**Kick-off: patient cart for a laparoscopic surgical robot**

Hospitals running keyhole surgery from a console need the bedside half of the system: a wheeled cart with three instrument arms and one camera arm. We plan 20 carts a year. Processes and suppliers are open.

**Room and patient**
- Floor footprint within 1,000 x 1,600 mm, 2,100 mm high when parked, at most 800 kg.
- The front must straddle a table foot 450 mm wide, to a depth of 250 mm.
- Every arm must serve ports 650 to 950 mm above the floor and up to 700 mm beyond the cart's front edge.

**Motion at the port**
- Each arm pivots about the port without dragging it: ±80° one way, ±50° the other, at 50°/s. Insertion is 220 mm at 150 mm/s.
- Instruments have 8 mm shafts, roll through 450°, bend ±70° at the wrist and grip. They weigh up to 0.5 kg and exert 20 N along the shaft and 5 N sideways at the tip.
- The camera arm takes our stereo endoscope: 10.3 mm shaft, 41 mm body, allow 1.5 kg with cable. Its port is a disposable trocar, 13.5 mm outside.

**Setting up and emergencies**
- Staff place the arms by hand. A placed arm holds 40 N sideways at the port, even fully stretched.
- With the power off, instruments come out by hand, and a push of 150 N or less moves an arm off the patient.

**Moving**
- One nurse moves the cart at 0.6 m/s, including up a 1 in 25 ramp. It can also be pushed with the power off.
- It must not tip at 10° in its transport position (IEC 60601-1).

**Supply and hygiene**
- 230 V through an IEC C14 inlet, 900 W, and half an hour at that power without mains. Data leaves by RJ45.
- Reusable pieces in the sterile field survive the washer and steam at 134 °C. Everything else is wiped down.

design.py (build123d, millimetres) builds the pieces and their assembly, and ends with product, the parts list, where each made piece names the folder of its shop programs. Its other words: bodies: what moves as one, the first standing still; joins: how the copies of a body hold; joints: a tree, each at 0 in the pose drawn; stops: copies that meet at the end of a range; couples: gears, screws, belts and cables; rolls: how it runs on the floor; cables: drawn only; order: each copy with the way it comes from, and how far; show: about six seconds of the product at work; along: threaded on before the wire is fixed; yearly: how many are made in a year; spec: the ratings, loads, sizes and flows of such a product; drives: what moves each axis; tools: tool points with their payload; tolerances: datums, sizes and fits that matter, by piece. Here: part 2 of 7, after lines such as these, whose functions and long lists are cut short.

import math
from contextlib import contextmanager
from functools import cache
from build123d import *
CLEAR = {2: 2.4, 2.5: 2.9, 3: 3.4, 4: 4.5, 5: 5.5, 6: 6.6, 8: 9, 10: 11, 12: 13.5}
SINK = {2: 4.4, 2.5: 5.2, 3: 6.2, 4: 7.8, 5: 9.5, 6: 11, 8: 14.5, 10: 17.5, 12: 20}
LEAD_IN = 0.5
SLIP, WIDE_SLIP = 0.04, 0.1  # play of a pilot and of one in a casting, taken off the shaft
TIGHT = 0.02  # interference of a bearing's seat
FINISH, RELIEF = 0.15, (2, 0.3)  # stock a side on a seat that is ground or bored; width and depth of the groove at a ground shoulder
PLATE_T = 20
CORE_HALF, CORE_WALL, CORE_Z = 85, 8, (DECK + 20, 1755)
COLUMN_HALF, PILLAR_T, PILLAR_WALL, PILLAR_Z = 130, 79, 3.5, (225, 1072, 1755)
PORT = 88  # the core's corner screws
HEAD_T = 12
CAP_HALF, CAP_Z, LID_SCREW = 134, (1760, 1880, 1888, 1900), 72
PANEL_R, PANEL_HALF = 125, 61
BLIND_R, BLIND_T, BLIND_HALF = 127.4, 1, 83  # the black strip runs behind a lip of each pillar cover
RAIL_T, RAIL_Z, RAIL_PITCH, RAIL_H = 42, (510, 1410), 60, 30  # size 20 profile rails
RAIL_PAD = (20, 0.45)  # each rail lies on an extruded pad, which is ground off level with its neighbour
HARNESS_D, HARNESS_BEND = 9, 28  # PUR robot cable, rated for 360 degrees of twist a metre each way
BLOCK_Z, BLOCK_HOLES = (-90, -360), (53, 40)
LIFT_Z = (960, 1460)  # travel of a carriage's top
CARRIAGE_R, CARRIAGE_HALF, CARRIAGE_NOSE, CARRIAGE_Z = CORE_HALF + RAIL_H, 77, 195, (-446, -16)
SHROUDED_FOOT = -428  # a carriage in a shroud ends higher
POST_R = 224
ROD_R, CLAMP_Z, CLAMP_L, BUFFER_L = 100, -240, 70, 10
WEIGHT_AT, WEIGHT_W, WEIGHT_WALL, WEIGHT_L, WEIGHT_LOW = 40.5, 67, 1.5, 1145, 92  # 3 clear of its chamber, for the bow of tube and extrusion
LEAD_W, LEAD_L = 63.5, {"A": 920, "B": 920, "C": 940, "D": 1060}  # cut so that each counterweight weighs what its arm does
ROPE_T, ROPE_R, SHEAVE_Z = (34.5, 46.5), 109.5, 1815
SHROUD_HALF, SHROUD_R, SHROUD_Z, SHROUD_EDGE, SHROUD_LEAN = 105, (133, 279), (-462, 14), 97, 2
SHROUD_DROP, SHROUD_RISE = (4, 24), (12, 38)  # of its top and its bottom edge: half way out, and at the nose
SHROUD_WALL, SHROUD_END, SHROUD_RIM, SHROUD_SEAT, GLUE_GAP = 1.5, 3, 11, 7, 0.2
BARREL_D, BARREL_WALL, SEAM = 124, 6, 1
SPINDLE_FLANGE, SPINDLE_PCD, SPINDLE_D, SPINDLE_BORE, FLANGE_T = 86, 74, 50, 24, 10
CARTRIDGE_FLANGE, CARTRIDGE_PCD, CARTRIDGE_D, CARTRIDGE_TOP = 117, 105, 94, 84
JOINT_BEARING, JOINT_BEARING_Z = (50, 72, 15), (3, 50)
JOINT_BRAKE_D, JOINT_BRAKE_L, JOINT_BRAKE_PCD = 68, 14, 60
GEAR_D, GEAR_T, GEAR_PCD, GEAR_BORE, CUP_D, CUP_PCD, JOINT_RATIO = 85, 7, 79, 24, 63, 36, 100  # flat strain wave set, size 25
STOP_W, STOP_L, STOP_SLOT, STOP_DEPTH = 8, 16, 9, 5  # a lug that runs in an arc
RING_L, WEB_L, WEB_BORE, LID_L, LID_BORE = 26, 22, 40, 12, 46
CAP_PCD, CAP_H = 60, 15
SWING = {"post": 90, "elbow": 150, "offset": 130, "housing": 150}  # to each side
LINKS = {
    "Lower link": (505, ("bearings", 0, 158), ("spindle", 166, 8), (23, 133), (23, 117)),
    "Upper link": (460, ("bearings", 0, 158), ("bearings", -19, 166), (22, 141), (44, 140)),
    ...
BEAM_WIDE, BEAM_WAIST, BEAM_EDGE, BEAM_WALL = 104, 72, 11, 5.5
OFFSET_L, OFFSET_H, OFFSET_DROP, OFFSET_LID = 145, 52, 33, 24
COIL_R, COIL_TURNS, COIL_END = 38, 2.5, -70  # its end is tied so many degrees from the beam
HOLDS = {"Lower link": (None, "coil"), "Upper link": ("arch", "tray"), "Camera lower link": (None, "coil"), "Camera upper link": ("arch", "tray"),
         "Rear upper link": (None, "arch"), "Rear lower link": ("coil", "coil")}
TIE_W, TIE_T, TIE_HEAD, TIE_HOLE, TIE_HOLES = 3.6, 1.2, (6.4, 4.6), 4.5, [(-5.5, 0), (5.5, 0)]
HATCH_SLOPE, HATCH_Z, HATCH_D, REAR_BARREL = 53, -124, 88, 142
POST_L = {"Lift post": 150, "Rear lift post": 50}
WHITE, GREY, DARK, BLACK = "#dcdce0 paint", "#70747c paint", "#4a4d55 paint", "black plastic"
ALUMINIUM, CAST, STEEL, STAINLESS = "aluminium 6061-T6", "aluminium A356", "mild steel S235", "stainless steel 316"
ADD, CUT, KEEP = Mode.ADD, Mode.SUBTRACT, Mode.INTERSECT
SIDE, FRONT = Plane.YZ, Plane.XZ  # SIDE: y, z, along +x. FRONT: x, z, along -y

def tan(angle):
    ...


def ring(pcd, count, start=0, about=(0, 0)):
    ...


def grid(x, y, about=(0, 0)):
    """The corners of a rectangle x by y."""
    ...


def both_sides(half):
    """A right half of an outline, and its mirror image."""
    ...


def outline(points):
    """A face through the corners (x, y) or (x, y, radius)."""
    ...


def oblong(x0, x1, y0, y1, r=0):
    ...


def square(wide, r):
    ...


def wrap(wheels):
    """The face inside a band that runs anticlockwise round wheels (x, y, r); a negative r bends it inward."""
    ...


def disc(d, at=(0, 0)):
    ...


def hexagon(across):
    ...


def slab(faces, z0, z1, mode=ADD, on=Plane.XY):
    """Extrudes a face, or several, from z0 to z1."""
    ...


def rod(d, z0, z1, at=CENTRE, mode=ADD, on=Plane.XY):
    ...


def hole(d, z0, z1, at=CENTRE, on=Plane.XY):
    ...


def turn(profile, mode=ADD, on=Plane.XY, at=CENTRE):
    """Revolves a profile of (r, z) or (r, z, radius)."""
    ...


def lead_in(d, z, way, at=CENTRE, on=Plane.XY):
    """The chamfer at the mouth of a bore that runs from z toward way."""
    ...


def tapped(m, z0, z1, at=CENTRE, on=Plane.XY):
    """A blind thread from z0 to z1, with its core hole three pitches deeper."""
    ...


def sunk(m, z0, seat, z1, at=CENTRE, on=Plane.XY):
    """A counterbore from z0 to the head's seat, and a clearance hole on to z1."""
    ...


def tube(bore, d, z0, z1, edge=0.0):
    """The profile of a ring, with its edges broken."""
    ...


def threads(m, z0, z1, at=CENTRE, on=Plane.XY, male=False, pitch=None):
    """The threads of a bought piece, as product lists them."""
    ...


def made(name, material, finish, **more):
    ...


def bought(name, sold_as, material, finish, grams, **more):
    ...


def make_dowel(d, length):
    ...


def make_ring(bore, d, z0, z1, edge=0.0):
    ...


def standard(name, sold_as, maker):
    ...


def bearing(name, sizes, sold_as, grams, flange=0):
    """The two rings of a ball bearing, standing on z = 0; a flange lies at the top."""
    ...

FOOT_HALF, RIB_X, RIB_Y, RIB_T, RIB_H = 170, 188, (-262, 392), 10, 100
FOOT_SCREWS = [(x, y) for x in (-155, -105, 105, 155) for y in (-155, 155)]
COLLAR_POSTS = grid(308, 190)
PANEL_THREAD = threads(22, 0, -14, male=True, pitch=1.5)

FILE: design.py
@bought("Emergency stop button", "emergency stop button M22, two normally closed contacts", "plastic", "red plastic", 60, threads=PANEL_THREAD)
def make_emergency_stop_button():
    with BuildPart() as button:
        turn([(0, -38), (10, -38), (10, -14), (11, -14), (11, 0), (15, 0), (15, 8), (9, 8), (9, 16), (20, 16), (20, 28, 8), (0, 30)])
    return button.part


@bought("Drive joystick", "Hall-effect thumb joystick M22, two axes, with a press-to-enable switch", "plastic", "black plastic", 45, threads=PANEL_THREAD)
def make_drive_joystick():
    with BuildPart() as stick:
        turn([(0, -30), (10, -30), (10, -14), (11, -14), (11, 0), (14, 0), (14, 3), (5, 10), (5, 16), (9, 16), (9, 22, 3), (0, 22)])
    return stick.part


@bought("Power switch", "latching push button M22, 24 V", "plastic", "black plastic", 30, threads=PANEL_THREAD)
def make_power_switch():
    with BuildPart() as switch:
        turn([(0, -30), (10, -30), (10, -14), (11, -14), (11, 0), (14, 0), (13, 3), (0, 3)])
    return switch.part

# ---------------------------------------------------------------- column
FACES = (0, 90, 180, 270)
PORTS = grid(2 * PORT, 2 * PORT)
RAIL_SCREWS = [RAIL_Z[0] + RAIL_PITCH * (k + 0.5) for k in range((RAIL_Z[1] - RAIL_Z[0]) // RAIL_PITCH)]
BUFFER_Z = (LIFT_Z[0] + CLAMP_Z - CLAMP_L / 2 - BUFFER_L, LIFT_Z[1] + CLAMP_Z + CLAMP_L / 2 + BUFFER_L)  # where the rod's holders begin
HOLDER_SCREWS, ROD_END = (-23, -35), 15
PANEL_Z, PANEL_POST, PANEL_SCREWS = (PILLAR_Z[0], CORE_Z[1] + HEAD_T - 1), 88, [(t, CORE_Z[1] + 6) for t in (-20, 20)]
LOOP_T, LOOP_R, LOOP_CLAMP_Z = -12, 96, 450  # the fixed end of the harness's hanging loop
PILLAR_SCREW, PILLAR_ENDS, LEAD_DUCT, LEAD_HOLE = 105, (10, 110), (109, 109), (106, 130)
SHEAVE_R, SHEAVE_D, SHEAVE_T, STAND_T = (ROPE_R + WEIGHT_AT) / 2, ROPE_R - WEIGHT_AT, (29, 52), (10, 26)
STAND_SCREWS = [(SHEAVE_R + r, sum(STAND_T) / 2) for r in (-22, 22)]


def all_round(points):
    """Points by one face of the column, repeated on all four."""
    return [(*tuple(Vector(p[0], p[1]).rotate(Axis.Z, angle))[:2], *p[2:]) for angle in FACES for p in points]


def face_plane(angle):
    """t and z across a face of the column, looking out."""
    return SIDE.rotated((0, 0, angle))


def core_section(padded=False):
    """The die rounds by 0.5 the corners that are drawn sharp"""
    out, slot = COLUMN_HALF - PILLAR_WALL, PILLAR_T + 1
    wide, high = RAIL_PAD
    pads = [(CORE_HALF + r, t + side * wide / 2) for t in (-RAIL_T, RAIL_T) for r, side in ((0, -1), (high, -1), (high, 1), (0, 1)) if padded]
    section = outline(all_round([(CORE_HALF, -75), *pads, (CORE_HALF, 75), (112, 75), (112, slot), (out, slot), (out, out, 17), (slot, out), (slot, 112), (75, 112)]))
    chamber, inner = (CORE_WALL / 2, CORE_HALF - CORE_WALL), out - 6
    rooms = [oblong(*chamber, *chamber), outline([(104, 86), (inner, 86), (inner, inner, 11), (86, inner), (86, 104)])]
    return Face(section.outer_wire(), [room.rotate(Axis.Z, angle).outer_wire() for room in rooms for angle in FACES])


@made("Column core", "aluminium 6063-T6", "black anodised")
def make_column_core():
    with BuildPart() as core:
        slab(core_section(), *CORE_Z)
        tapped(10, CORE_Z[0], CORE_Z[0] + 24, PORTS)
        tapped(10, CORE_Z[1], CORE_Z[1] - 24, PORTS)
        for angle in FACES:
            on = face_plane(angle)
            hole(5, CORE_HALF - CORE_WALL, CORE_HALF, [(t, z) for t in (-RAIL_T, RAIL_T) for z in RAIL_SCREWS], on)
            tapped(5, CORE_HALF, CORE_HALF - 10, [(0, PANEL_POST), (0, LOOP_CLAMP_Z)] + [(0, BUFFER_Z[0] + z) for z in HOLDER_SCREWS] + [(0, BUFFER_Z[1] - z) for z in HOLDER_SCREWS], on)
            hole(8, COLUMN_HALF - PILLAR_WALL - 6, COLUMN_HALF, [LEAD_HOLE], on)
            (z0, z1), end = (PILLAR_Z[:2], PILLAR_Z[1:])[angle in (0, 180)], PILLAR_ENDS[angle in (0, 180)]
            hole(4, COLUMN_HALF - PILLAR_WALL - 6, COLUMN_HALF, [(t, z) for t in (-PILLAR_SCREW, PILLAR_SCREW) for z in (z0 + end, z1 - end)], on)
    return core.part


@made("Column foot", STEEL, "zinc steel")
def make_column_foot():
    with BuildPart() as foot:
        slab(oblong(-FOOT_HALF, FOOT_HALF, -FOOT_HALF, FOOT_HALF, 15), 0, PLATE_T)
        sunk(10, 0, 11, PLATE_T, PORTS)
        hole(CLEAR[10], 0, PLATE_T, FOOT_SCREWS)
        hole(5, 0, PLATE_T, COLLAR_POSTS)
    return foot.part


@made("Head plate", ALUMINIUM, "aluminium")
def make_head_plate():
    with BuildPart() as plate:
        slab(oblong(-PANEL_R, PANEL_R, -PANEL_R, PANEL_R, 26), 0, HEAD_T)
        hole(CLEAR[10], 0, HEAD_T, PORTS)
        for angle in FACES:
            slab([oblong(r - 7, r + 7, ROPE_T[0] - 5, ROPE_T[1] + 5, 6).rotate(Axis.Z, angle) for r in (WEIGHT_AT, ROPE_R)], 0, HEAD_T, CUT)
            tapped(4, PANEL_R, PANEL_R - 8, [(t, z - CORE_Z[1]) for t, z in PANEL_SCREWS], face_plane(angle))
        hole(5, 0, HEAD_T, all_round([*STAND_SCREWS, (LID_SCREW, LID_SCREW)]))
        hole(14, 0, HEAD_T, all_round([LEAD_DUCT]))
    return plate.part


def pillar_section():
    """Each edge has a rebate, which with the core makes a groove for the black strip"""
    out, inner, lip, floor = COLUMN_HALF, COLUMN_HALF - PILLAR_WALL, BLIND_R + BLIND_T + 0.4, BLIND_HALF + 1
    edge = [(inner, floor), (lip, floor, 0.5), (lip, PILLAR_T), (out, PILLAR_T, 1)]
    return outline([*edge, (out, out, 20), *((t, r, *radius) for r, t, *radius in edge[::-1]), (inner, inner, 16.5)])


def pillar(k, on):
    half = (PILLAR_Z[k + 1] - PILLAR_Z[k]) / 2
    with BuildPart() as cover:
        slab(pillar_section(), 0.4 - half, half - 0.4)
        hole(CLEAR[4], COLUMN_HALF - PILLAR_WALL, COLUMN_HALF, [(PILLAR_SCREW * (2 * k - 1), z * (half - PILLAR_ENDS[k])) for z in (-1, 1)], on)
    return cover.part


@made("Lower pillar cover", "aluminium 6063-T6", WHITE)
def make_lower_pillar_cover():
    return pillar(0, face_plane(90))


@made("Upper pillar cover", "aluminium 6063-T6", WHITE)
def make_upper_pillar_cover():
    return pillar(1, face_plane(0))


@made("Column panel", "aluminium 5052-H32", WHITE)
def make_column_panel():
    """Its tongue is screwed on below the lowest place of the black strip"""
    with BuildPart() as panel:
        slab(outline(both_sides([(20, PANEL_POST - 9, 2), (20, PANEL_Z[0], 5), (PANEL_HALF, PANEL_Z[0], 2), (PANEL_HALF, PANEL_Z[1], 2)])), 0, 2)
        hole(CLEAR[4], 0, 2, PANEL_SCREWS)
        hole(CLEAR[5], 0, 2, [(0, PANEL_POST)])
    return panel.part


def cap_plan(inset=0.0):
    return outline(all_round([(CAP_HALF + 7 - inset, 0, 900), (CAP_HALF - inset, CAP_HALF - inset, 26 - inset)]))


@made("Column cap half", "PA12", WHITE)
def make_column_cap_half():
    """Two halves fit the sintering chamber; they are bonded at the sides"""
    seat = CORE_Z[1] + HEAD_T
    with BuildPart() as cap:
        slab(cap_plan(), *CAP_Z[:2])
        slab(cap_plan(3), CAP_Z[0], seat, CUT)
        slab(cap_plan(3), seat + 3, CAP_Z[1], CUT)
        slab(oblong(-119, 119, -119, 119, 16), seat, seat + 3, CUT)
        split(bisect_by=SIDE)
    return cap.part


@made("Cap band", "PETG", DARK)
def make_cap_band():
    with BuildPart() as band:
        slab(cap_plan(0.5), *CAP_Z[1:3])
        slab(cap_plan(3.5), CAP_Z[1] - 4, CAP_Z[1])
        slab(cap_plan(6.5), CAP_Z[1] - 4, CAP_Z[2], CUT)
    return band.part


@made("Cap lid", "PETG", WHITE)
def make_cap_lid():
    screws = all_round([(LID_SCREW, LID_SCREW)])
    with BuildPart() as lid:
        slab(cap_plan(), *CAP_Z[2:])
        chamfer(lid.faces().sort_by(Axis.Z)[-1].edges(), 5)
        slab(cap_plan(7), CAP_Z[2] - 3, CAP_Z[2])
        slab(cap_plan(10), CAP_Z[2] - 3, CAP_Z[3] - 3, CUT)
        rod(18, CAP_Z[2] - 1, CAP_Z[3] - 3, screws)
        sunk(5, CAP_Z[3], CAP_Z[3] - 6, CAP_Z[2] - 1, screws)
    return lid.part


# Lift
LIFT_RAIL = "profile rail 20, 900 long, with two flanged carriage blocks, 17.8 kN"


@bought("Lift rail", LIFT_RAIL, "bearing steel", "ground steel", 1990)
def make_lift_rail():
    with BuildPart() as rail:
        slab(outline(both_sides([(10, 0), (10, 6), (7.3, 8), (7.3, 11), (10, 13), (10, 17.5)])), -RAIL_Z[0], -RAIL_Z[1], on=FRONT)
        hole(6, 0, 9, [(0, z) for z in RAIL_SCREWS])
        hole(9.5, 9, 17.5, [(0, z) for z in RAIL_SCREWS])
    return rail.part


@bought("Lift block", LIFT_RAIL, "bearing steel", "ground steel", 400)
def make_lift_block():
    with BuildPart() as block:
        slab(oblong(-21, 21, -38.75, 38.75), 4.6, RAIL_H - 0.5)
        slab(oblong(-31.5, 31.5, -25.25, 25.25), RAIL_H - 10, RAIL_H)
        slab(outline(both_sides([(10.1, 0), (10.1, 6), (7.4, 8.05), (7.4, 10.95), (10.1, 13), (10.1, 17.6)])), -40, 40, CUT, FRONT)
        hole(CLEAR[5], RAIL_H - 10, RAIL_H, grid(*BLOCK_HOLES))
    return block.part


ROD_BRAKE, CLAMP_SCREWS = "spring-applied rod brake 1500 N, 24 V 12 W, with its 10 mm rod", grid(40, 50)


@bought("Lift brake", ROD_BRAKE, "steel", "black paint", 620)
def make_lift_brake():
    with BuildPart() as clamp:
        slab(oblong(CORE_HALF + 3, CARRIAGE_R, -28, 28, 2), -CLAMP_L / 2, CLAMP_L / 2)
        hole(10.1, -CLAMP_L / 2, CLAMP_L / 2, [(ROD_R, 0)])
        sunk(5, CORE_HALF, CARRIAGE_R - 18, CARRIAGE_R, CLAMP_SCREWS, SIDE)
    return clamp.part


bought("Lift brake rod", ROD_BRAKE, "hardened shaft steel", "ground steel", 380)(lambda: make_ring(0, 10, BUFFER_Z[0] - ROD_END, BUFFER_Z[1] + ROD_END, 0.5))
bought("Lift buffer", "rubber buffer ring 10 x 18 x 10", "rubber NBR", "black rubber", 2)(lambda: make_ring(10, 18, 0, BUFFER_L))


@made("Rod holder", ALUMINIUM, "aluminium")
def make_rod_holder():
    with BuildPart() as holder:
        slab(oblong(CORE_HALF, ROD_R + 11, -9, 9), -42, 0)
        hole(10.2, -ROD_END, 0, [(ROD_R, 0)])
        sunk(5, ROD_R + 11, CORE_HALF + 17, CORE_HALF, [(0, z) for z in HOLDER_SCREWS], SIDE)
    return holder.part


CARRIAGE_PORTS = [(r, side * t) for r, t in ((143, 68), (198, 69)) for side in (1, -1)]
ANCHOR_Z, ANCHOR_SCREWS, HARNESS_AT = (-42, CARRIAGE_Z[1]), [(t, -31) for t in (20, 61)], (-68, -411)
POST_SCREWS, SHROUD_SCREWS = ring(112, 6, 30, (POST_R, 0)), [(148, t) for t in (-36, 36)]


def nose_plan(r0, centre, half):
    """Square toward the column, and half round outward."""
    return outline([(r0, -half), (centre + half, -half, half), (centre + half, half, half), (r0, half)])


def carriage_section(stock=0.0):
    """stock: what is milled off the back, to give the four blocks one flat seat."""
    with BuildSketch() as section:
        add(nose_plan(CARRIAGE_R - stock, CARRIAGE_NOSE, CARRIAGE_HALF))
        add(nose_plan(136, CARRIAGE_NOSE, CARRIAGE_HALF - 5), mode=CUT)
        add(oblong(CARRIAGE_R + 8, 131, 5 - CARRIAGE_HALF, CARRIAGE_HALF - 5, 1), mode=CUT)
        with Locations(*CARRIAGE_PORTS):
            Circle(7.5)
        fillet(section.vertices().filter_by(lambda v: v.X > 180 and any(abs(math.dist((v.X, v.Y), port) - 7.5) < 0.01 and abs(v.Y) > 65 and abs(v.Y - port[1]) > 0.01 for port in CARRIAGE_PORTS)), 2)
    return section.face()


def lift_carriage(foot):
    blocks = [spot for t in (-RAIL_T, RAIL_T) for z in BLOCK_Z for spot in grid(*BLOCK_HOLES, (t, z))]
    with BuildPart() as carriage:
        slab(carriage_section(), foot, CARRIAGE_Z[1])
        hole(5, CARRIAGE_R, CARRIAGE_R + 8, blocks + ANCHOR_SCREWS + [(t, CLAMP_Z + z) for t, z in CLAMP_SCREWS], SIDE)
        r = HARNESS_D / 2 + 1.5
        turn([(0, CARRIAGE_R), (r, CARRIAGE_R), (r, 152), (0, 152 + r / tan(59))], CUT, SIDE, [HARNESS_AT])
        tapped(8, CARRIAGE_Z[1], CARRIAGE_Z[1] - 18, CARRIAGE_PORTS)
        tapped(5, foot, foot + 11, CARRIAGE_PORTS[2:])
    return carriage.part


made("Lift carriage", "aluminium 6063-T6", WHITE)(lambda: lift_carriage(SHROUDED_FOOT))
made("Camera carriage", "aluminium 6063-T6", WHITE)(lambda: lift_carriage(CARRIAGE_Z[0]))


@bought("Harness bush", "rubber strain relief bush for a 9 mm cable, 12 hole", "rubber EPDM", "black rubber", 1)
def make_harness_bush():
    r = HARNESS_D / 2
    with BuildPart() as bush:
        turn([(r + 0.05, -8), (r + 1.35, -8), (r + 1.7, -7), (r + 1.7, 0), (r + 3, 0), (r + 3, 2), (r + 0.7, 2), (r + 0.05, -3)])
    return bush.part


@bought("Harness clamp", "single-screw cable clamp for a 9 mm cable", "nylon", BLACK, 5)
def make_harness_clamp():
    with BuildPart() as clamp:
        slab(oblong(CORE_HALF, LOOP_R + 6, LOOP_T - 7, 6, 1), -6, 6)
        hole(HARNESS_D + 0.1, -6, 6, [(LOOP_R, LOOP_T)])
        hole(CLEAR[5], CORE_HALF, LOOP_R + 6, on=SIDE)
    return clamp.part


@made("Carriage cap", ALUMINIUM, WHITE)
def make_carriage_cap():
    with BuildPart() as cap:
        with BuildSketch() as plan:
            add([oblong(131, 212, -78.5, 78.5, 5), disc(BARREL_D, (POST_R, 0))])
            fillet(plan.vertices().filter_by(lambda v: v.X > 211 and abs(v.Y) < 65 and v.X < 213), 8.5)
        slab(plan.face(), CARRIAGE_Z[1], 0)
        hole(92, CARRIAGE_Z[1], 0, [(POST_R, 0)])
        sunk(8, 0, -8.5, CARRIAGE_Z[1], CARRIAGE_PORTS)
        sunk(6, CARRIAGE_Z[1], CARRIAGE_Z[1] + 7, 0, POST_SCREWS)
        hole(4, CARRIAGE_Z[1], 0, SHROUD_SCREWS)
    return cap.part


def lift_post(length):
    """Its seam lies on z = 0, and it hangs below."""
    top = seam_plane(0, 0, -length)
    with BuildPart() as post:
        turn([(50, -length), (BARREL_D / 2, -length), (BARREL_D / 2, -LEAD_IN), (BARREL_D / 2 - LEAD_IN, 0), (0, 0), (0, -WEB_L), (50, -WEB_L)])
        spindle_end(top, SWING["post"])
        tapped(6, -length, 13 - length, [(x - POST_R, y) for x, y in POST_SCREWS])
    return post.part


for post_name, post_length in POST_L.items():
    made(post_name, ALUMINIUM, WHITE)(lambda length=post_length: lift_post(length))


@made("Rope anchor", ALUMINIUM, "aluminium")
def make_rope_anchor():
    with BuildPart() as anchor:
        slab(oblong(2 * ROPE_R - CARRIAGE_R, CARRIAGE_R, 12, 69), *ANCHOR_Z)
        hole(CLEAR[5], 100, CARRIAGE_R, ANCHOR_SCREWS, SIDE)
        tapped(6, ANCHOR_Z[1], ANCHOR_Z[1] - 16, [(ROPE_R, t) for t in ROPE_T])
    return anchor.part


@bought("Rope end", "swaged stud M6 with locking patch on 3 mm wire rope 7 x 19, 5 kN", "stainless steel", "stainless steel", 9, threads=threads(6, 0, -14, male=True))
def make_rope_end():
    with BuildPart() as end:
        rod(6, -14, 28)
        slab(hexagon(8), 0, 5)
    return end.part


@bought("Rope adjuster", "swivel stud M6 x 20, swaged on 3 mm wire rope 7 x 19, 5 kN", "stainless steel", "stainless steel", 12, threads=threads(6, 8, -12, male=True))
def make_rope_adjuster():
    """Screws in without twisting its rope, and is set so that both ropes of a lift share the load."""
    with BuildPart() as end:
        rod(6, -12, 34)
        slab(hexagon(8), 8, 14)
    return end.part


def make_lock_nut():
    with BuildPart() as nut:
        slab(hexagon(10), 0, 3.2)
        hole(6, 0, 3.2)
    return nut.part


ROPE_NUT = standard("Lock nut M6", "ISO4035 M6", make_lock_nut)
WEIGHT_ROPES, WEIGHT_SCREWS, WEIGHT_PINS = [(0, t - WEIGHT_AT) for t in ROPE_T], [(x, 0) for x in (-13, 13)], [(x, PLATE_T / 2) for x in (-22, 22)]
WEIGHT_PIN_L = 70


@made("Counterweight", STEEL, "zinc steel")
def make_counterweight():
    with BuildPart() as weight:
        slab(square(WEIGHT_W, 2 * WEIGHT_WALL), 0, WEIGHT_L)
        slab(square(WEIGHT_W - 2 * WEIGHT_WALL, WEIGHT_WALL), 0, WEIGHT_L, CUT)
        hole(6, -WEIGHT_W, WEIGHT_W, WEIGHT_PINS + [(x, WEIGHT_L - z) for x, z in WEIGHT_PINS], FRONT)
    return weight.part


@made("Weight plug", STEEL, "zinc steel")
def make_weight_plug():
    with BuildPart() as plug:
        slab(square(LEAD_W, 4), 0, PLATE_T)
        hole(6, 0, PLATE_T, WEIGHT_ROPES + WEIGHT_SCREWS)
        hole(6, -LEAD_W, LEAD_W, WEIGHT_PINS, FRONT)
    return plug.part


@bought("Weight pin", f"grooved pin ISO 8740 6 x {WEIGHT_PIN_L}", "steel", "bright steel", 15)
def make_weight_pin():
    return make_dowel(6, WEIGHT_PIN_L)


def lead_bar(length):
    with BuildPart() as bar:
        slab(square(LEAD_W, 4), 0, length)
    return bar.part


for lead_length in sorted(set(LEAD_L.values())):
    bought(f"Lead bar {lead_length}", f"square lead bar {LEAD_W} x {LEAD_W}, cut to {lead_length}", "lead", "grey steel", round(0.01134 * LEAD_W ** 2 * lead_length, -1))(
        lambda length=lead_length: lead_bar(length))


@made("Weight guide", "acetal (POM)", "white plastic")
def make_weight_guide():
    with BuildPart() as guide:
        slab(square(CORE_HALF - 1.5 * CORE_WALL - 0.8, 4), 0, 5)
        slab(oblong(-5.5, 5.5, -12, 12, 5), 0, 5, CUT)
        hole(CLEAR[6], 0, 5, WEIGHT_SCREWS)
    return guide.part


SHEAVE_BEARING = (10, 30, 14)
SHEAVE_RINGS = bearing("Sheave bearing", SHEAVE_BEARING, "double-row ball bearing 3200, 10 x 30 x 14, 7 kN", 50)
SHEAVE_SEAT, SHEAVE_BORE = SHEAVE_T[0] + 19, SHEAVE_BEARING[1] - TIGHT
SHEAVE_ENCODER = "multi-turn absolute magnetic encoder ring and reader 60, 16 bit"


@made("Sheave", ALUMINIUM, "anodised aluminium")
def make_sheave(stock=0.0):
    r, (t0, t1), seat, hub = SHEAVE_D / 2, SHEAVE_T, SHEAVE_BORE / 2, (50 - SLIP) / 2
    grooves = [p for t in ROPE_T for p in ((r + 3, t - 1.6), (r - 1.5, t - 1.6), (r - 1.5, t + 1.6), (r + 3, t + 1.6))]
    with BuildPart() as sheave:
        turn([(seat + 0.5, t0), (hub, t0), (hub, t0 + 2), (r + 3, t0 + 2), *grooves, (r + 3, t1), (13, t1), (13, SHEAVE_SEAT), (seat - stock, SHEAVE_SEAT), (seat - stock, t0 + LEAD_IN + stock)])
    return sheave.part


bought("Sheave encoder ring", SHEAVE_ENCODER, "steel and magnet", "black", 14)(lambda: make_ring(50, 60, SHEAVE_T[0] - 1, SHEAVE_T[0] + 2))


@made("Sheave stand", ALUMINIUM, "aluminium")
def make_sheave_stand():
    """x is r, y is up from the sheave's axis, and z is -t."""
    low = CORE_Z[1] + HEAD_T - SHEAVE_Z
    with BuildPart() as stand:
        slab(outline(both_sides([(30, low), (30, low + 10), (14, low + 10, 5), (14, 18)])), -STAND_T[1], -STAND_T[0])
        hole(10, -STAND_T[1], -STAND_T[0])
        hole(CLEAR[5], -low - 10, -low, [(r - SHEAVE_R, -t) for r, t in STAND_SCREWS], FRONT)
        tapped(3, -18, -11, [(x, -sum(STAND_T) / 2) for x in (-9, 9)], FRONT)
    return stand.part


made("Sheave spacer", "steel C45", "blackened steel")(lambda: make_ring(10.2, 17, STAND_T[1], SHEAVE_SEAT - SHEAVE_BEARING[2], 0.3))


@bought("Sheave encoder reader", SHEAVE_ENCODER, "plastic and board", "black plastic", 10)
def make_sheave_encoder_reader():
    with BuildPart() as reader:
        slab(oblong(-13, 13, STAND_T[0] + 3, STAND_T[1]), 0, 4)
        slab(oblong(-5, 5, STAND_T[0] + 3, SHEAVE_T[0] - 1.5), 4, 13)
        hole(CLEAR[3], 0, 4, [(x, sum(STAND_T) / 2) for x in (-9, 9)])
    return reader.part


SHROUD_NOSE = Plane((SHROUD_R[1], 0, SHROUD_Z[0]), (1, 0, -tan(SHROUD_LEAN)), (tan(SHROUD_LEAN), 0, 1))


def shroud_band(low, high):
    """Seen from the side, what lies between two arcs. Each is (way, inset): 1 the bottom edge and -1 the top one, so far inside it."""
    r0, r1 = SHROUD_R[0], SHROUD_R[1] + 21
    arcs = [[(r, SHROUD_Z[way < 0] + way * (by + inset)) for r, by in zip((r0, (r0 + r1) / 2, r1), (0, *(SHROUD_RISE if way > 0 else SHROUD_DROP)))] for way, inset in (low, high)]
    return Face(Wire([Edge.make_three_point_arc(*arcs[0]), Edge.make_line(arcs[0][2], arcs[1][2]), Edge.make_three_point_arc(*arcs[1][::-1]), Edge.make_line(arcs[1][0], arcs[0][0])]))


SHROUD_SIDE = shroud_band((1, SHROUD_END + 0.4), (-1, SHROUD_END + 0.1))
PANEL_SIDE = (outline([(r, SHROUD_Z[0] + high, *radius) for r, high, *radius in ((150, -9), (310, -9), (310, 400), (258, 394, 60), (150, 292, 70))]) & shroud_band((1, 0), (-1, 0))).face()
PANEL_INSET = -SHROUD_WALL - GLUE_GAP


def shroud_body(inset, side):
    """The shroud, which draws in toward its foot, within this outline seen from the side."""
    half = SHROUD_HALF - inset
    with BuildPart(mode=Mode.PRIVATE) as body:
        slab(outline([(-200, -half), (-inset, -half, SHROUD_EDGE - inset), (-inset, half, SHROUD_EDGE - inset), (-200, half)]), -20, 500, on=SHROUD_NOSE)
        slab(side, -120, 120, KEEP, FRONT)
    return body.part


def shroud_skin(inset, side):
    """A rolled sheet, so far inside the shroud."""
    with BuildPart() as skin:
        add(shroud_body(inset, side))
        add(shroud_body(inset + SHROUD_WALL, oblong(100, 320, SHROUD_Z[0] - 5, SHROUD_Z[1] + 5)), mode=CUT)
    return skin.part


def shroud_end(way):
    """An arched plate that closes the shroud's bottom (1) or top (-1), with a rim that stands inside the sheet."""
    with BuildPart() as end:
        add(shroud_body(SHROUD_WALL + GLUE_GAP, shroud_band((way, 1), (way, SHROUD_RIM))))
        add(shroud_body(SHROUD_WALL + GLUE_GAP + SHROUD_END, oblong(100, 320, SHROUD_Z[0] - 5, SHROUD_Z[1] + 5)), mode=CUT)
        add(shroud_body(0, shroud_band((way, 0), (way, SHROUD_END))))
    return end.part


made("Shroud shell", "aluminium 5052-H32", DARK)(lambda: shroud_skin(0, SHROUD_SIDE))
made("Shroud panel", "aluminium 5052-H32", WHITE)(lambda: shroud_skin(PANEL_INSET, PANEL_SIDE))


@made("Shroud lid", "PA12", DARK)
def make_shroud_lid():
    top = SHROUD_Z[1]
    with BuildPart() as lid:
        add(shroud_end(-1))
        rod(14, 0, top - 2.5, SHROUD_SCREWS)
        hole(BARREL_D + 1.5, -40, top + 2, [(POST_R, 0)])
        sunk(4, top + 2, SHROUD_SEAT, 0, SHROUD_SCREWS)
    return lid.part


@made("Shroud floor", "PA12", DARK)
def make_shroud_floor():
    low = SHROUD_Z[0]
    with BuildPart() as floor:
        add(shroud_end(1))
        rod(15, SHROUDED_FOOT - 22, SHROUDED_FOOT, CARRIAGE_PORTS[2:])
        sunk(5, low, SHROUDED_FOOT - 8, SHROUDED_FOOT, CARRIAGE_PORTS[2:])
    return floor.part


BLIND_FACE, TRIM_R, TRIM_Z = BLIND_R + BLIND_T, 139, (-493, -475)
BLIND_SCREWS, TRIM_SCREWS = ([(side * t, z) for side in (-1, 1)] for t, z in ((68, -468), (43, sum(TRIM_Z) / 2)))

@made("Carriage floor", "PA12", GREY)
def make_carriage_floor():
    """Closes the camera arm's carriage, and carries the black strip."""
    with BuildPart() as floor:
        slab(nose_plan(BLIND_FACE, CARRIAGE_NOSE, CARRIAGE_HALF), CARRIAGE_Z[0] - 9, CARRIAGE_Z[0])
        chamfer(floor.faces().sort_by(Axis.Z)[0].edges().filter_by(lambda e: e.center().X > BLIND_FACE + 1), 3)
        slab(oblong(BLIND_FACE, TRIM_R, 3 - CARRIAGE_HALF, CARRIAGE_HALF - 3), TRIM_Z[0], CARRIAGE_Z[0] - 8)
        sunk(5, CARRIAGE_Z[0] - 9, CARRIAGE_Z[0] - 4, CARRIAGE_Z[0], CARRIAGE_PORTS[2:])
        hole(12, CARRIAGE_Z[0] - 9, CARRIAGE_Z[0], ring(SPINDLE_PCD, 6, 30, (POST_R, 0)))  # for the screws in the post
        hole(2.3, BLIND_FACE, TRIM_R, BLIND_SCREWS + TRIM_SCREWS, SIDE)
    return floor.part


@made("Blind strip", "acetal (POM)", BLACK)
def make_blind_strip():
    """Both edges stay in their grooves over the whole lift."""
    with BuildPart() as strip:
        slab(oblong(-BLIND_HALF, BLIND_HALF, -860, -458, 5), 0, BLIND_T)
        hole(3.2, 0, BLIND_T, BLIND_SCREWS)
    return strip.part


@made("Blind bar", "aluminium 5052-H32", "aluminium")
def make_blind_bar():
    with BuildPart() as bar:
        slab(oblong(3 - CARRIAGE_HALF, CARRIAGE_HALF - 3, *TRIM_Z, 1), 0, 1.5)
        hole(3.2, 0, 1.5, TRIM_SCREWS)
    return bar.part


# ---------------------------------------------------------------- setup links
def seam_plane(x, seam, cap):
    """A barrel's plane: on its seam face, looking into the barrel."""
    return Plane((x, 0, seam), (1, 0, 0), (0, 0, cap - seam))


def beam_body(length, ends, waist, wall=0.0):
    """The waisted beam between two barrels; its top and bottom are crowned for draft."""
    sections = []
    for k in range(7):
        x = 20 + (length - 40) * k / 6
        f = ((2 * x - length) / (length - 80)) ** 2
        half = (BEAM_WAIST + (BEAM_WIDE - BEAM_WAIST) * f) / 2 - wall
        z0, z1 = (w + (e - w) * f for e, w in zip(ends, waist))
        r, crown = max(BEAM_EDGE - wall, 5), half * tan(1.5)
        sections.append(SIDE.offset(x) * outline(both_sides([(0, z0 + wall, 100), (half, z0 + wall + crown, r), (half, z1 - wall - crown, r), (0, z1 - wall, 100)])))
    return Solid.make_loft([section.outer_wire() for section in sections])


def barrel_room(kind, length):
    """The cored room in a barrel, between its seam end and its cap end."""
    r = BARREL_D / 2 - BARREL_WALL
    return [(0, RING_L if kind == "bearings" else WEB_L), (r, RING_L if kind == "bearings" else WEB_L, 0.5), (r, length - LID_L, 4), (0, length - LID_L)]


def bearing_end(on):
    """Recess, pilot and threads for a bearing cartridge."""
    hole(CARTRIDGE_FLANGE + 0.6, 0, FLANGE_T, on=on)
    hole(CARTRIDGE_D, FLANGE_T, RING_L, on=on)
    lead_in(CARTRIDGE_D, FLANGE_T, 1, on=on)
    hole(5, FLANGE_T, RING_L + 1, ring(CARTRIDGE_PCD, 6, 30), on)


def stop_arc(circle, swing=0, middle=0):
    """A stop lug, or the slot that lets it swing so far to each side."""
    wide = STOP_SLOT if swing else STOP_W
    end = swing + math.degrees((STOP_L - wide) / circle)
    with BuildSketch(mode=Mode.PRIVATE) as slot:
        with BuildLine():
            path = CenterArc((0, 0), circle / 2, middle - end, 2 * end)
        SlotArc(path, wide)
    return slot.face()


def spindle_end(on, swing):
    """Pilot and holes for a spindle's flange, and the arc in which the cartridge's stop lug runs."""
    hole(SPINDLE_FLANGE, 0, FLANGE_T, on=on)
    lead_in(SPINDLE_FLANGE, 0, 1, on=on)
    hole(WEB_BORE, FLANGE_T, WEB_L + 1, on=on)
    hole(CLEAR[6], FLANGE_T, WEB_L + 1, ring(SPINDLE_PCD, 6, 30), on)
    slab(stop_arc(CARTRIDGE_PCD, swing), 0, STOP_DEPTH + 1, CUT, on)


def cap_end(on, length, access):
    """Threads for the cap; access: holes through which the spindle's screws go in."""
    hole(LID_BORE, length - LID_L - 1, length, on=on)
    hole(4, length - LID_L - 1, length, ring(CAP_PCD, 4, 45), on)
    if access:
        hole(12, length - LID_L - 1, length, ring(SPINDLE_PCD, 6, 30), on)


def link_barrels(name):
    length, inner, outer = LINKS[name][:3]
    return [(kind, seam_plane(x, seam, cap), abs(cap - seam)) for x, (kind, seam, cap) in ((0, inner), (length, outer))]


def beam_plane(on, k):
    """The plane of a link's inner (0) or outer (1) barrel, with x toward the beam."""
    return Plane(on.origin, on.x_dir * (1 - 2 * k), on.z_dir)


def tie_plane(hold, on, k, length):
    """On the face to which the harness is tied, looking into it; the harness runs along y."""
    spot = Pos(HARNESS_BEND, 0) * Rot(0, 0, -90) if hold == "arch" else Rot(0, 0, COIL_END) * Pos(COIL_R, 0)
    face = Pos(0, 0, TRAY_TOP - SEAM) * Rot(0, 180, 0) if hold == "tray" else Pos(0, 0, length - LID_L)
    return Plane(beam_plane(on, k).location * spot * face)


@cache
def link_body(name):
    with BuildPart() as body:
        add(beam_body(LINKS[name][0], *LINKS[name][3:]))
        for kind, on, length in link_barrels(name):
            rod(BARREL_D, 0, length, on=on)
    return body.part


@cache
def link_room(name):
    with BuildPart() as room:
        add(beam_body(LINKS[name][0], *LINKS[name][3:], BEAM_WALL))
        for kind, on, length in link_barrels(name):
            rod(BARREL_D - 0.2, -30, RING_L + 2, mode=CUT, on=on)
            rod(BARREL_D - 0.2, length - LID_L - 5, length + 30, mode=CUT, on=on)
            turn(barrel_room(kind, length), on=on)
        if name == "Camera lower link":
            slab(oblong(70, 264, -130, 0), PANEL_SEAT - 7, 70, CUT, LINK_SIDE)
    return room.part


LINK_SIDE = Plane((0, 0, 0), (1, 0, 0), (0, 1, 0))  # x and -z, looking along +y
PANEL_SEAT, LINK_PANEL, LINK_PANEL_AT = 33.5, (180, 74), (167, -67)
LINK_PANEL_SCREWS = grid(LINK_PANEL[0] - 14, LINK_PANEL[1] - 14, LINK_PANEL_AT)


def link_panel(inset, r):
    return outline([(*p, r) for p in grid(LINK_PANEL[0] - 2 * inset, LINK_PANEL[1] - 2 * inset, LINK_PANEL_AT)])


def setup_link(name):
    with BuildPart() as link:
        add(link_body(name))
        add(link_room(name), mode=CUT)
        for k, (kind, on, length) in enumerate(link_barrels(name)):
            if kind == "bearings":
                bearing_end(on)
            else:
                spindle_end(on, SWING["elbow"])
            cap_end(on, length, kind == "spindle")
            if HOLDS[name][k] in ("arch", "coil"):
                hole(TIE_HOLE, -1, LID_L, TIE_HOLES, tie_plane(HOLDS[name][k], on, k, length))
        if name == "Camera lower link":
            slab(link_panel(0, 6), PANEL_SEAT, 70, CUT, LINK_SIDE)
            hole(3, PANEL_SEAT, 24, LINK_PANEL_SCREWS, LINK_SIDE)
            slab(link_panel(14, 8), 24, 70, CUT, LINK_SIDE)
    return link.part


for link_name in LINKS:
    made(link_name, CAST, WHITE)(lambda name=link_name: setup_link(name))


@made("Link panel", "aluminium 5052-H32", WHITE)
def make_link_panel():
    with BuildPart() as panel:
        slab(link_panel(0.5, 5.5), 0, 2)
        hole(CLEAR[3], 0, 2, LINK_PANEL_SCREWS)
    return panel.part


OFFSET_SCREWS = [(x, y) for x in (0, OFFSET_L - 70) for y in (-57, 57)]


def offset_plan(inset=0.0):
    return wrap([(0, 0, BARREL_D / 2 - inset), (OFFSET_L, 0, BARREL_D / 2 - inset)])


@made("Camera offset link", ALUMINIUM, WHITE)
def make_camera_offset_link():
    front = [(OFFSET_L, 0)]
    with BuildPart() as link:
        slab(offset_plan(), 0, OFFSET_H)
        rod(BARREL_D, -OFFSET_DROP, 0, front)
        rod(SPINDLE_FLANGE - WIDE_SLIP, -OFFSET_DROP - FLANGE_T + 0.5, -OFFSET_DROP, front)
        slab(offset_plan(10), WEB_L, OFFSET_H, CUT)
        hole(100, 12 - OFFSET_DROP, WEB_L, front)
        hole(40, -OFFSET_DROP - FLANGE_T, 0, front)
        hole(6, -OFFSET_DROP - FLANGE_T, 0, ring(SPINDLE_PCD, 6, 30, front[0]))
        spindle_end(Plane.XY, SWING["offset"])
        tapped(4, OFFSET_H, OFFSET_H - 9, OFFSET_SCREWS)
    return link.part


@made("Camera offset lid", "PA12", WHITE)
def make_camera_offset_lid():
    front = [(OFFSET_L, 0)]
    with BuildPart() as lid:
        slab(offset_plan(), 0, 15)
        chamfer(lid.faces().sort_by(Axis.Z)[-1].edges(), 9)
        rod(BARREL_D - 0.4, 0, OFFSET_LID, front)
        slab(offset_plan(11), 0, 11, CUT)
        hole(44, 0, OFFSET_LID, front)
        hole(5, OFFSET_LID - 11, OFFSET_LID, ring(CAP_PCD, 4, 45, front[0]))
        sunk(4, 15, 5, 0, OFFSET_SCREWS)
        slab([oblong(x - SINK[4] / 2, x + SINK[4] / 2, *sorted((y, 2 * y))) for x, y in OFFSET_SCREWS], 5, 15, CUT)
    return lid.part


INSERT = standard("Threaded insert M4", "INSERT M4x6", lambda: make_ring(4, 5, -6, 0))

# The bearing cartridge of a setup joint. z = 0 is the seam face of the barrel that holds the spindle.
JOINT_RINGS = bearing("Joint bearing", JOINT_BEARING, "taper roller bearing 32910, 50 x 72 x 15, 36 kN, 56 kN static", 180)
NUT_Z, NUT_THREAD, CUP_SEAT = JOINT_BEARING_Z[1] + JOINT_BEARING[2], (48, 1.5), JOINT_BEARING[1] - TIGHT
SPINDLE_TOP, SPINDLE_STEP, CUP_BOSS = NUT_Z + 9, 56, 3.5
SPACER_Z = (JOINT_BEARING_Z[0] + JOINT_BEARING[2], JOINT_BEARING_Z[1])
# The lower cone is pressed on; the upper one slides, and the lock nut draws it tight against the spacer. Diameter, from, to
CONE_SEATS = [(SPINDLE_D + TIGHT, JOINT_BEARING_Z[0] + RELIEF[0], JOINT_BEARING_Z[0] + JOINT_BEARING[2] + 1), (SPINDLE_D - 0.01, JOINT_BEARING_Z[0] + JOINT_BEARING[2] + 1, NUT_Z - 2)]
GEAR_TOP, GEAR_BEARING = CARTRIDGE_TOP + GEAR_T, (25, 37, 7)
GEAR_BEARING_Z, GEAR_LID_TOP = GEAR_TOP + 1, GEAR_TOP + 10
BRAKE_TOP = GEAR_LID_TOP + JOINT_BRAKE_L
SLEEVE_D, SLEEVE_TOP, READER_SCREWS = 20, BRAKE_TOP + 6, [(-29, y) for y in (-9, 9)]
GEAR_SCREWS, CUP_SCREWS, JOINT_BRAKE_SCREWS = ring(GEAR_PCD, 6), ring(CUP_PCD, 6), ring(JOINT_BRAKE_PCD, 3)
TRAY_D, TRAY_BORE, TRAY_T, TRAY_TOP = CARTRIDGE_D - 1, 36, 2.5, BRAKE_TOP + 11.5  # it passes the barrel's pilot with the cartridge
TRAY_LEG, TRAY_SEAT, TRAY_SCREWS = GEAR_PCD - JOINT_BRAKE_D - 0.5, GEAR_LID_TOP + 20, ring(GEAR_PCD, 3, 30)
SPINDLE_MOUTH, LAMP_LEAD = 36, (-5.8, -9)  # the lamp's lead lies so far beside the harness, and so far in the spindle's bush
# A friction brake of this diameter holds some 10 N m, so a small one works through a gear, which has no backlash. Driven backward the gear passes on
# two thirds of the torque and drags 10 N m: the joint holds 100 N m at any angle, and a firm push at the spar slips it below the gear's repeated peak.
JOINT_GEAR = "flat strain wave component set, size 25, 100 to 1, 47 N m rated, 110 N m repeated peak, 85 x 17, bore 24"
JOINT_BRAKE = "spring-applied brake 0.6 N m, 24 V 8 W, bore 25, 68 x 14"
GEAR_RINGS = bearing("Gear bearing", GEAR_BEARING, "thin section ball bearing 6805, 25 x 37 x 7, 4.3 kN", 22)
JOINT_ENCODER = "absolute magnetic encoder ring and reader 44, bore 20, 18 bit, two channels"


@made("Joint spindle", "alloy steel 42CrMo4", "blackened steel")
def make_joint_spindle(stock=0.0):
    flange, thread, bore, shoulder = (SPINDLE_FLANGE - WIDE_SLIP) / 2, NUT_THREAD[0] / 2, SPINDLE_BORE / 2, JOINT_BEARING_Z[0]
    relief = [(SPINDLE_D / 2 - RELIEF[1], z) for z in (shoulder, shoulder + RELIEF[0])]
    seats = [(d / 2 + stock, z) for d, *ends in CONE_SEATS for z in ends]
    with BuildPart() as spindle:
        turn([(SPINDLE_MOUTH / 2, -FLANGE_T), (flange - 0.5, -FLANGE_T), (flange, 0.5 - FLANGE_T), (flange, 0), (28.5, 0), (28.5, shoulder), *relief, *seats,
              (thread - 1.2, NUT_Z - 2), (thread - 1.2, NUT_Z + 1), (thread, NUT_Z + 1), (thread, SPINDLE_TOP - 1), (thread - 1, SPINDLE_TOP),
              (bore + LEAD_IN, SPINDLE_TOP), (bore, SPINDLE_TOP - LEAD_IN), (bore, SPINDLE_STEP), (SPINDLE_MOUTH / 2, SPINDLE_STEP)])
        hole(6, -FLANGE_T, 0, ring(SPINDLE_PCD, 6, 30))
        tapped(5, SPINDLE_TOP, SPINDLE_TOP - 9.5, CUP_SCREWS)
    return spindle.part


@made("Cone spacer", "steel C45", "bright steel")
def make_cone_spacer(stock=0.0):
    """Its length, ground to suit each pair of bearings, sets their preload."""
    return make_ring(SPINDLE_D + 0.2, 57, SPACER_Z[0] - stock, SPACER_Z[1] + stock, 0.3 + stock)


@made("Joint cartridge", ALUMINIUM, "anodised aluminium")
def make_joint_cartridge(stock=0.0):
    flange, pilot, seat, (low, high) = CARTRIDGE_FLANGE / 2, (CARTRIDGE_D - WIDE_SLIP) / 2, CUP_SEAT / 2, JOINT_BEARING_Z
    bore, mouth, gear, rim, seat_end = seat - stock, LEAD_IN + stock, (GEAR_D + SLIP) / 2, CARTRIDGE_TOP + 3, NUT_Z + 3
    with BuildPart() as cartridge:
        turn([(seat + 0.5, SEAM), (flange, SEAM), (flange, SEAM + FLANGE_T), (pilot, SEAM + FLANGE_T), (pilot, SEAM + RING_L + 1), (pilot - 0.5, SEAM + RING_L + 1.5), (pilot - 0.5, rim),
              (gear + LEAD_IN, rim), (gear, rim - LEAD_IN), (gear, CARTRIDGE_TOP), (seat + 0.5, CARTRIDGE_TOP), (seat + 0.5, seat_end), (bore, seat_end - mouth), (bore, high),
              (seat - 3, high), (seat - 3, low + JOINT_BEARING[2]), (bore, low + JOINT_BEARING[2]), (bore, SEAM + mouth)])
        sunk(5, SEAM, SEAM + 5.5, SEAM + FLANGE_T, ring(CARTRIDGE_PCD, 6, 30))
        slab(stop_arc(CARTRIDGE_PCD), -STOP_DEPTH, SEAM)
        tapped(3, CARTRIDGE_TOP, CARTRIDGE_TOP - 8.5, GEAR_SCREWS)
    return cartridge.part


@bought("Joint lock nut", "precision lock nut M48 x 1.5, 58 x 8", "steel", "blackened steel", 50, threads=threads(NUT_THREAD[0], NUT_Z, NUT_Z + 8, pitch=NUT_THREAD[1]))
def make_joint_lock_nut():
    with BuildPart() as nut:
        turn(tube(NUT_THREAD[0], 58, NUT_Z, NUT_Z + 8, 0.3))
        slab([oblong(27, 30, -2.5, 2.5).rotate(Axis.Z, angle) for angle in FACES], NUT_Z + 4, NUT_Z + 8, CUT)
    return nut.part


@bought("Circular spline", JOINT_GEAR, "ductile iron", "grey steel", 125)
def make_circular_spline():
    with BuildPart() as spline:
        turn(tube(CUP_D + 0.6, GEAR_D, CARTRIDGE_TOP, GEAR_TOP))
        hole(CLEAR[3], CARTRIDGE_TOP, GEAR_TOP, GEAR_SCREWS)
    return spline.part


@bought("Flexspline", JOINT_GEAR, "alloy steel", "bright steel", 45)
def make_flexspline():
    r, floor, boss = CUP_D / 2, SPINDLE_TOP + CUP_BOSS, 23
    with BuildPart() as cup:
        turn([(GEAR_BORE / 2, SPINDLE_TOP), (boss, SPINDLE_TOP), (boss, SPINDLE_TOP + 1), (r, SPINDLE_TOP + 1), (r, GEAR_TOP), (r - 0.8, GEAR_TOP), (r - 0.8, SPINDLE_TOP + 1.8),
              (boss, SPINDLE_TOP + 1.8), (boss, floor), (GEAR_BORE / 2, floor)])
        hole(CLEAR[5], SPINDLE_TOP, floor, CUP_SCREWS)
    return cup.part


bought("Wave generator", JOINT_GEAR, "bearing steel", "bright steel", 70)(lambda: make_ring(GEAR_BORE, CUP_D - 2, CARTRIDGE_TOP + 0.5, GEAR_TOP - 0.5))


@made("Brake shaft", "stainless steel 303", "stainless steel")
def make_brake_shaft():
    """Joins the wave generator to the brake's hub; its collar lies between the generator and the bearing."""
    bore, low, high, end = SLEEVE_D / 2 + 0.5, (GEAR_BORE - SLIP) / 2, (GEAR_BEARING[0] - SLIP) / 2, CARTRIDGE_TOP + 0.5
    with BuildPart() as shaft:
        turn([(bore, end), (low - 0.3, end), (low, end + 0.3), (low, GEAR_TOP - 0.5), (14, GEAR_TOP - 0.5), (14, GEAR_BEARING_Z), (high, GEAR_BEARING_Z), (high, BRAKE_TOP - 0.3),
              (high - 0.3, BRAKE_TOP), (bore, BRAKE_TOP)])
    return shaft.part


@made("Gear lid", ALUMINIUM, "anodised aluminium")
def make_gear_lid():
    """Centred on the circular spline; it carries the brake and its shaft's bearing, and keeps the grease from the linings."""
    r, gear, seat, skirt, shoulder = CARTRIDGE_D / 2 - 1, (GEAR_D + SLIP) / 2, (GEAR_BEARING[1] + SLIP) / 2, GEAR_TOP - 2.5, GEAR_BEARING_Z + GEAR_BEARING[2]
    with BuildPart() as lid:
        turn([(gear + LEAD_IN, skirt), (r, skirt), (r, GEAR_LID_TOP - 1), (r - 1, GEAR_LID_TOP), (seat - 1.5, GEAR_LID_TOP), (seat - 1.5, shoulder), (seat, shoulder), (seat, GEAR_BEARING_Z + LEAD_IN),
              (seat + LEAD_IN, GEAR_BEARING_Z), (CUP_D / 2 + 2, GEAR_BEARING_Z), (CUP_D / 2 + 2, GEAR_TOP), (gear, GEAR_TOP), (gear, skirt + LEAD_IN)])
        sunk(3, GEAR_LID_TOP, GEAR_LID_TOP - 4, GEAR_TOP, GEAR_SCREWS)
        hole(3, GEAR_BEARING_Z, GEAR_LID_TOP, JOINT_BRAKE_SCREWS)
        hole(3, GEAR_TOP, GEAR_LID_TOP, TRAY_SCREWS)
    return lid.part


@made("Harness sleeve", ALUMINIUM, "anodised aluminium")
def make_harness_sleeve():
    """Centres the flexspline on the spindle, keeps the harness off the brake's shaft, and carries the encoder's ring."""
    r, pilot, end, floor = (SLEEVE_D - SLIP) / 2, (SPINDLE_BORE - SLIP) / 2, SPINDLE_TOP - 8, SPINDLE_TOP + CUP_BOSS
    with BuildPart() as sleeve:
        turn([(9, end), (pilot - LEAD_IN, end), (pilot, end + LEAD_IN), (pilot, floor), (pilot + 1.3, floor), (pilot + 1.3, floor + 1.5), (r, floor + 1.5), (r, SLEEVE_TOP - 0.3), (r - 0.3, SLEEVE_TOP),
              (9, SLEEVE_TOP), (8, SLEEVE_TOP - 4), (8, end + 1)])
    return sleeve.part


@bought("Joint brake", JOINT_BRAKE, "steel", "zinc steel", 250, threads=threads(3, BRAKE_TOP, BRAKE_TOP - 6, READER_SCREWS))
def make_joint_brake():
    r, low = JOINT_BRAKE_D / 2, GEAR_LID_TOP
    with BuildPart() as brake:
        turn([(25.3, low), (r, low), (r, BRAKE_TOP), (15.8, BRAKE_TOP), (15.8, low + 4), (25.3, low + 4)])
        sunk(3, BRAKE_TOP, BRAKE_TOP - 4, low, JOINT_BRAKE_SCREWS)
        hole(3, BRAKE_TOP - 6, BRAKE_TOP, READER_SCREWS)
    return brake.part


@bought("Joint brake hub", JOINT_BRAKE, "steel with linings", "black linings", 35)
def make_joint_brake_hub():
    bore, low = GEAR_BEARING[0] / 2, GEAR_LID_TOP
    with BuildPart() as hub:
        turn([(bore, low + 0.5), (25, low + 0.5), (25, low + 4), (15.5, low + 4), (15.5, BRAKE_TOP), (bore, BRAKE_TOP)])
    return hub.part


bought("Joint encoder ring", JOINT_ENCODER, "steel and magnet", "black", 30)(lambda: make_ring(SLEEVE_D, 44, BRAKE_TOP + 1, BRAKE_TOP + 5, 0.3))


@bought("Joint encoder reader", JOINT_ENCODER, "plastic and board", "black plastic", 12)
def make_joint_encoder_reader():
    with BuildPart() as reader:
        slab(oblong(-33, -24, -13, 13, 2), BRAKE_TOP, BRAKE_TOP + 3)
        slab(oblong(-33, -22.5, -5, 5), BRAKE_TOP, BRAKE_TOP + 8)
        hole(CLEAR[3], BRAKE_TOP, BRAKE_TOP + 3, READER_SCREWS)
    return reader.part


@made("Coil tray", "PA12", "white plastic")
def make_coil_tray():
    """Carries the harness's coil clear of brake and encoder. Its legs centre it on the brake, and a pair of slots meets the tie however it is turned."""
    bore, r, low = TRAY_BORE / 2, TRAY_D / 2, TRAY_TOP - TRAY_T
    slots = [oblong(COIL_R + x - 1.2, COIL_R + x + 1.2, -TIE_HOLE / 2, TIE_HOLE / 2) for x, _ in TIE_HOLES]
    with BuildPart() as tray:
        turn([(bore, low), (r, low), (r, TRAY_TOP, 1), (bore, TRAY_TOP, 1)])
        rod(TRAY_LEG, GEAR_LID_TOP, low, TRAY_SCREWS)
        chamfer(tray.edges().group_by(Axis.Z)[0], LEAD_IN)
        sunk(3, TRAY_TOP, TRAY_SEAT, GEAR_LID_TOP, TRAY_SCREWS)
        slab([slot.rotate(Axis.Z, COIL_END + 60 * k) for slot in slots for k in range(6)], low, TRAY_TOP, CUT)
    return tray.part


@bought("Spindle bush", "slit rubber strain relief insert for a 9 and a 3.5 mm cable, 36 hole", "rubber EPDM", "black rubber", 11)
def make_spindle_bush():
    """Grips the harness; the lamp's lead turns freely in the small hole."""
    with BuildPart() as bush:
        turn(tube(HARNESS_D, SPINDLE_MOUTH + 0.4, -FLANGE_T, 0, 1))
        hole(3.5, -FLANGE_T, 0, [(0, LAMP_LEAD[1])])
    return bush.part


def cable_tie(wall, head):
    """Drawn tight round the harness and through a wall above z = 0; head: its lock, from and to in x and z."""
    r = HARNESS_D / 2
    with BuildPart() as tie:
        for half, edge, mode in ((r + TIE_T, TIE_T, ADD), (r, 0, CUT)):
            slab(outline(both_sides([(half, -r - half, half), (half, wall + edge, edge)])), -TIE_W / 2, TIE_W / 2, mode, FRONT)
        slab(oblong(*head), -TIE_HEAD[0] / 2, TIE_HEAD[0] / 2, on=FRONT)
    return tie.part


@bought("Harness tie", "cable tie 140 x 3.6, 180 N", "nylon", BLACK, 0.6)
def make_harness_tie():
    """Its lock lies outside the barrel, under the cap."""
    return cable_tie(LID_L, (0, TIE_HEAD[0], LID_L, LID_L + TIE_HEAD[1]))


@bought("Tray tie", "cable tie 200 x 3.6, 180 N", "nylon", BLACK, 0.5)
def make_tray_tie():
    """Looped through the tray on the bench; its lock lies inside the coil, and its tail is drawn up through the barrel's end."""
    return cable_tie(TRAY_T, (HARNESS_D / 2, HARNESS_D / 2 + TIE_HEAD[0], -TIE_HEAD[1], 0))


CAP_SCREWS = ring(CAP_PCD, 4, 45)
LAMP_Z, LAMP_R, LAMP_BOARD_D, LAMP_BOARD_Z = (6, 12, 17), 53, 88, 4


@made("Joint cap", "PA12", WHITE)
def make_joint_cap():
    with BuildPart() as cap:
        turn([(59, 0), (BARREL_D / 2, 0), (BARREL_D / 2, 1), (53, 8), (51, 8), (48, CAP_H, 2.5), (0, CAP_H), (0, CAP_H - 2.5), (46, CAP_H - 2.5), (48.5, 5.5), (52, 5.5)])
        rod(12, 0, CAP_H - 2, CAP_SCREWS)
        sunk(4, CAP_H, CAP_H - 5, 0, CAP_SCREWS)
    return cap.part


@made("Lamp base", "PA12", WHITE)
def make_lamp_base():
    with BuildPart() as base:
        turn([(18, 0), (BARREL_D / 2, 0), (BARREL_D / 2, 2, 1.5), (55, LAMP_Z[0]), (47, LAMP_Z[0]), (47, 2), (18, 2)])
        rod(9, 0, LAMP_BOARD_Z, CAP_SCREWS)
        hole(CLEAR[4], 0, LAMP_BOARD_Z, CAP_SCREWS)
    return base.part


@made("Light ring", "acrylic", "#8fd4f4 clear")
def make_light_ring():
    with BuildPart() as light:
        turn([(45, LAMP_Z[0]), (LAMP_R, LAMP_Z[0]), (LAMP_R - 4, LAMP_Z[1]), (45, LAMP_Z[1])])
    return light.part


@made("Lamp lid", "PA12", WHITE)
def make_lamp_lid():
    with BuildPart() as lid:
        turn([(0, LAMP_Z[2] - 2.5), (42.5, LAMP_Z[2] - 2.5), (42.5, LAMP_Z[1] - 1.5), (44.7, LAMP_Z[1] - 1.5), (44.7, LAMP_Z[1]), (47.5, LAMP_Z[1]), (46.5, LAMP_Z[2], 2), (0, LAMP_Z[2])])
        rod(11, LAMP_Z[2] - 8, LAMP_Z[2] - 2, CAP_SCREWS)
        rod(8, LAMP_BOARD_Z + 1.6, LAMP_Z[2] - 2, CAP_SCREWS)
        sunk(4, LAMP_Z[2], LAMP_Z[2] - 5, LAMP_BOARD_Z, CAP_SCREWS)
    return lid.part


@made("Ring lamp board", "FR4", "green")
def make_ring_lamp_board():
    with BuildPart() as board:
        rod(LAMP_BOARD_D, 0, 1.6)
        hole(4.3, 0, 1.6, CAP_SCREWS)
        hole(14, 0, 1.6)
    return board.part


# ---------------------------------------------------------------- yaw housings
HATCH = Plane((0, 0, HATCH_Z), (1, 0, -tan(HATCH_SLOPE)), (-tan(HATCH_SLOPE), 0, -1))
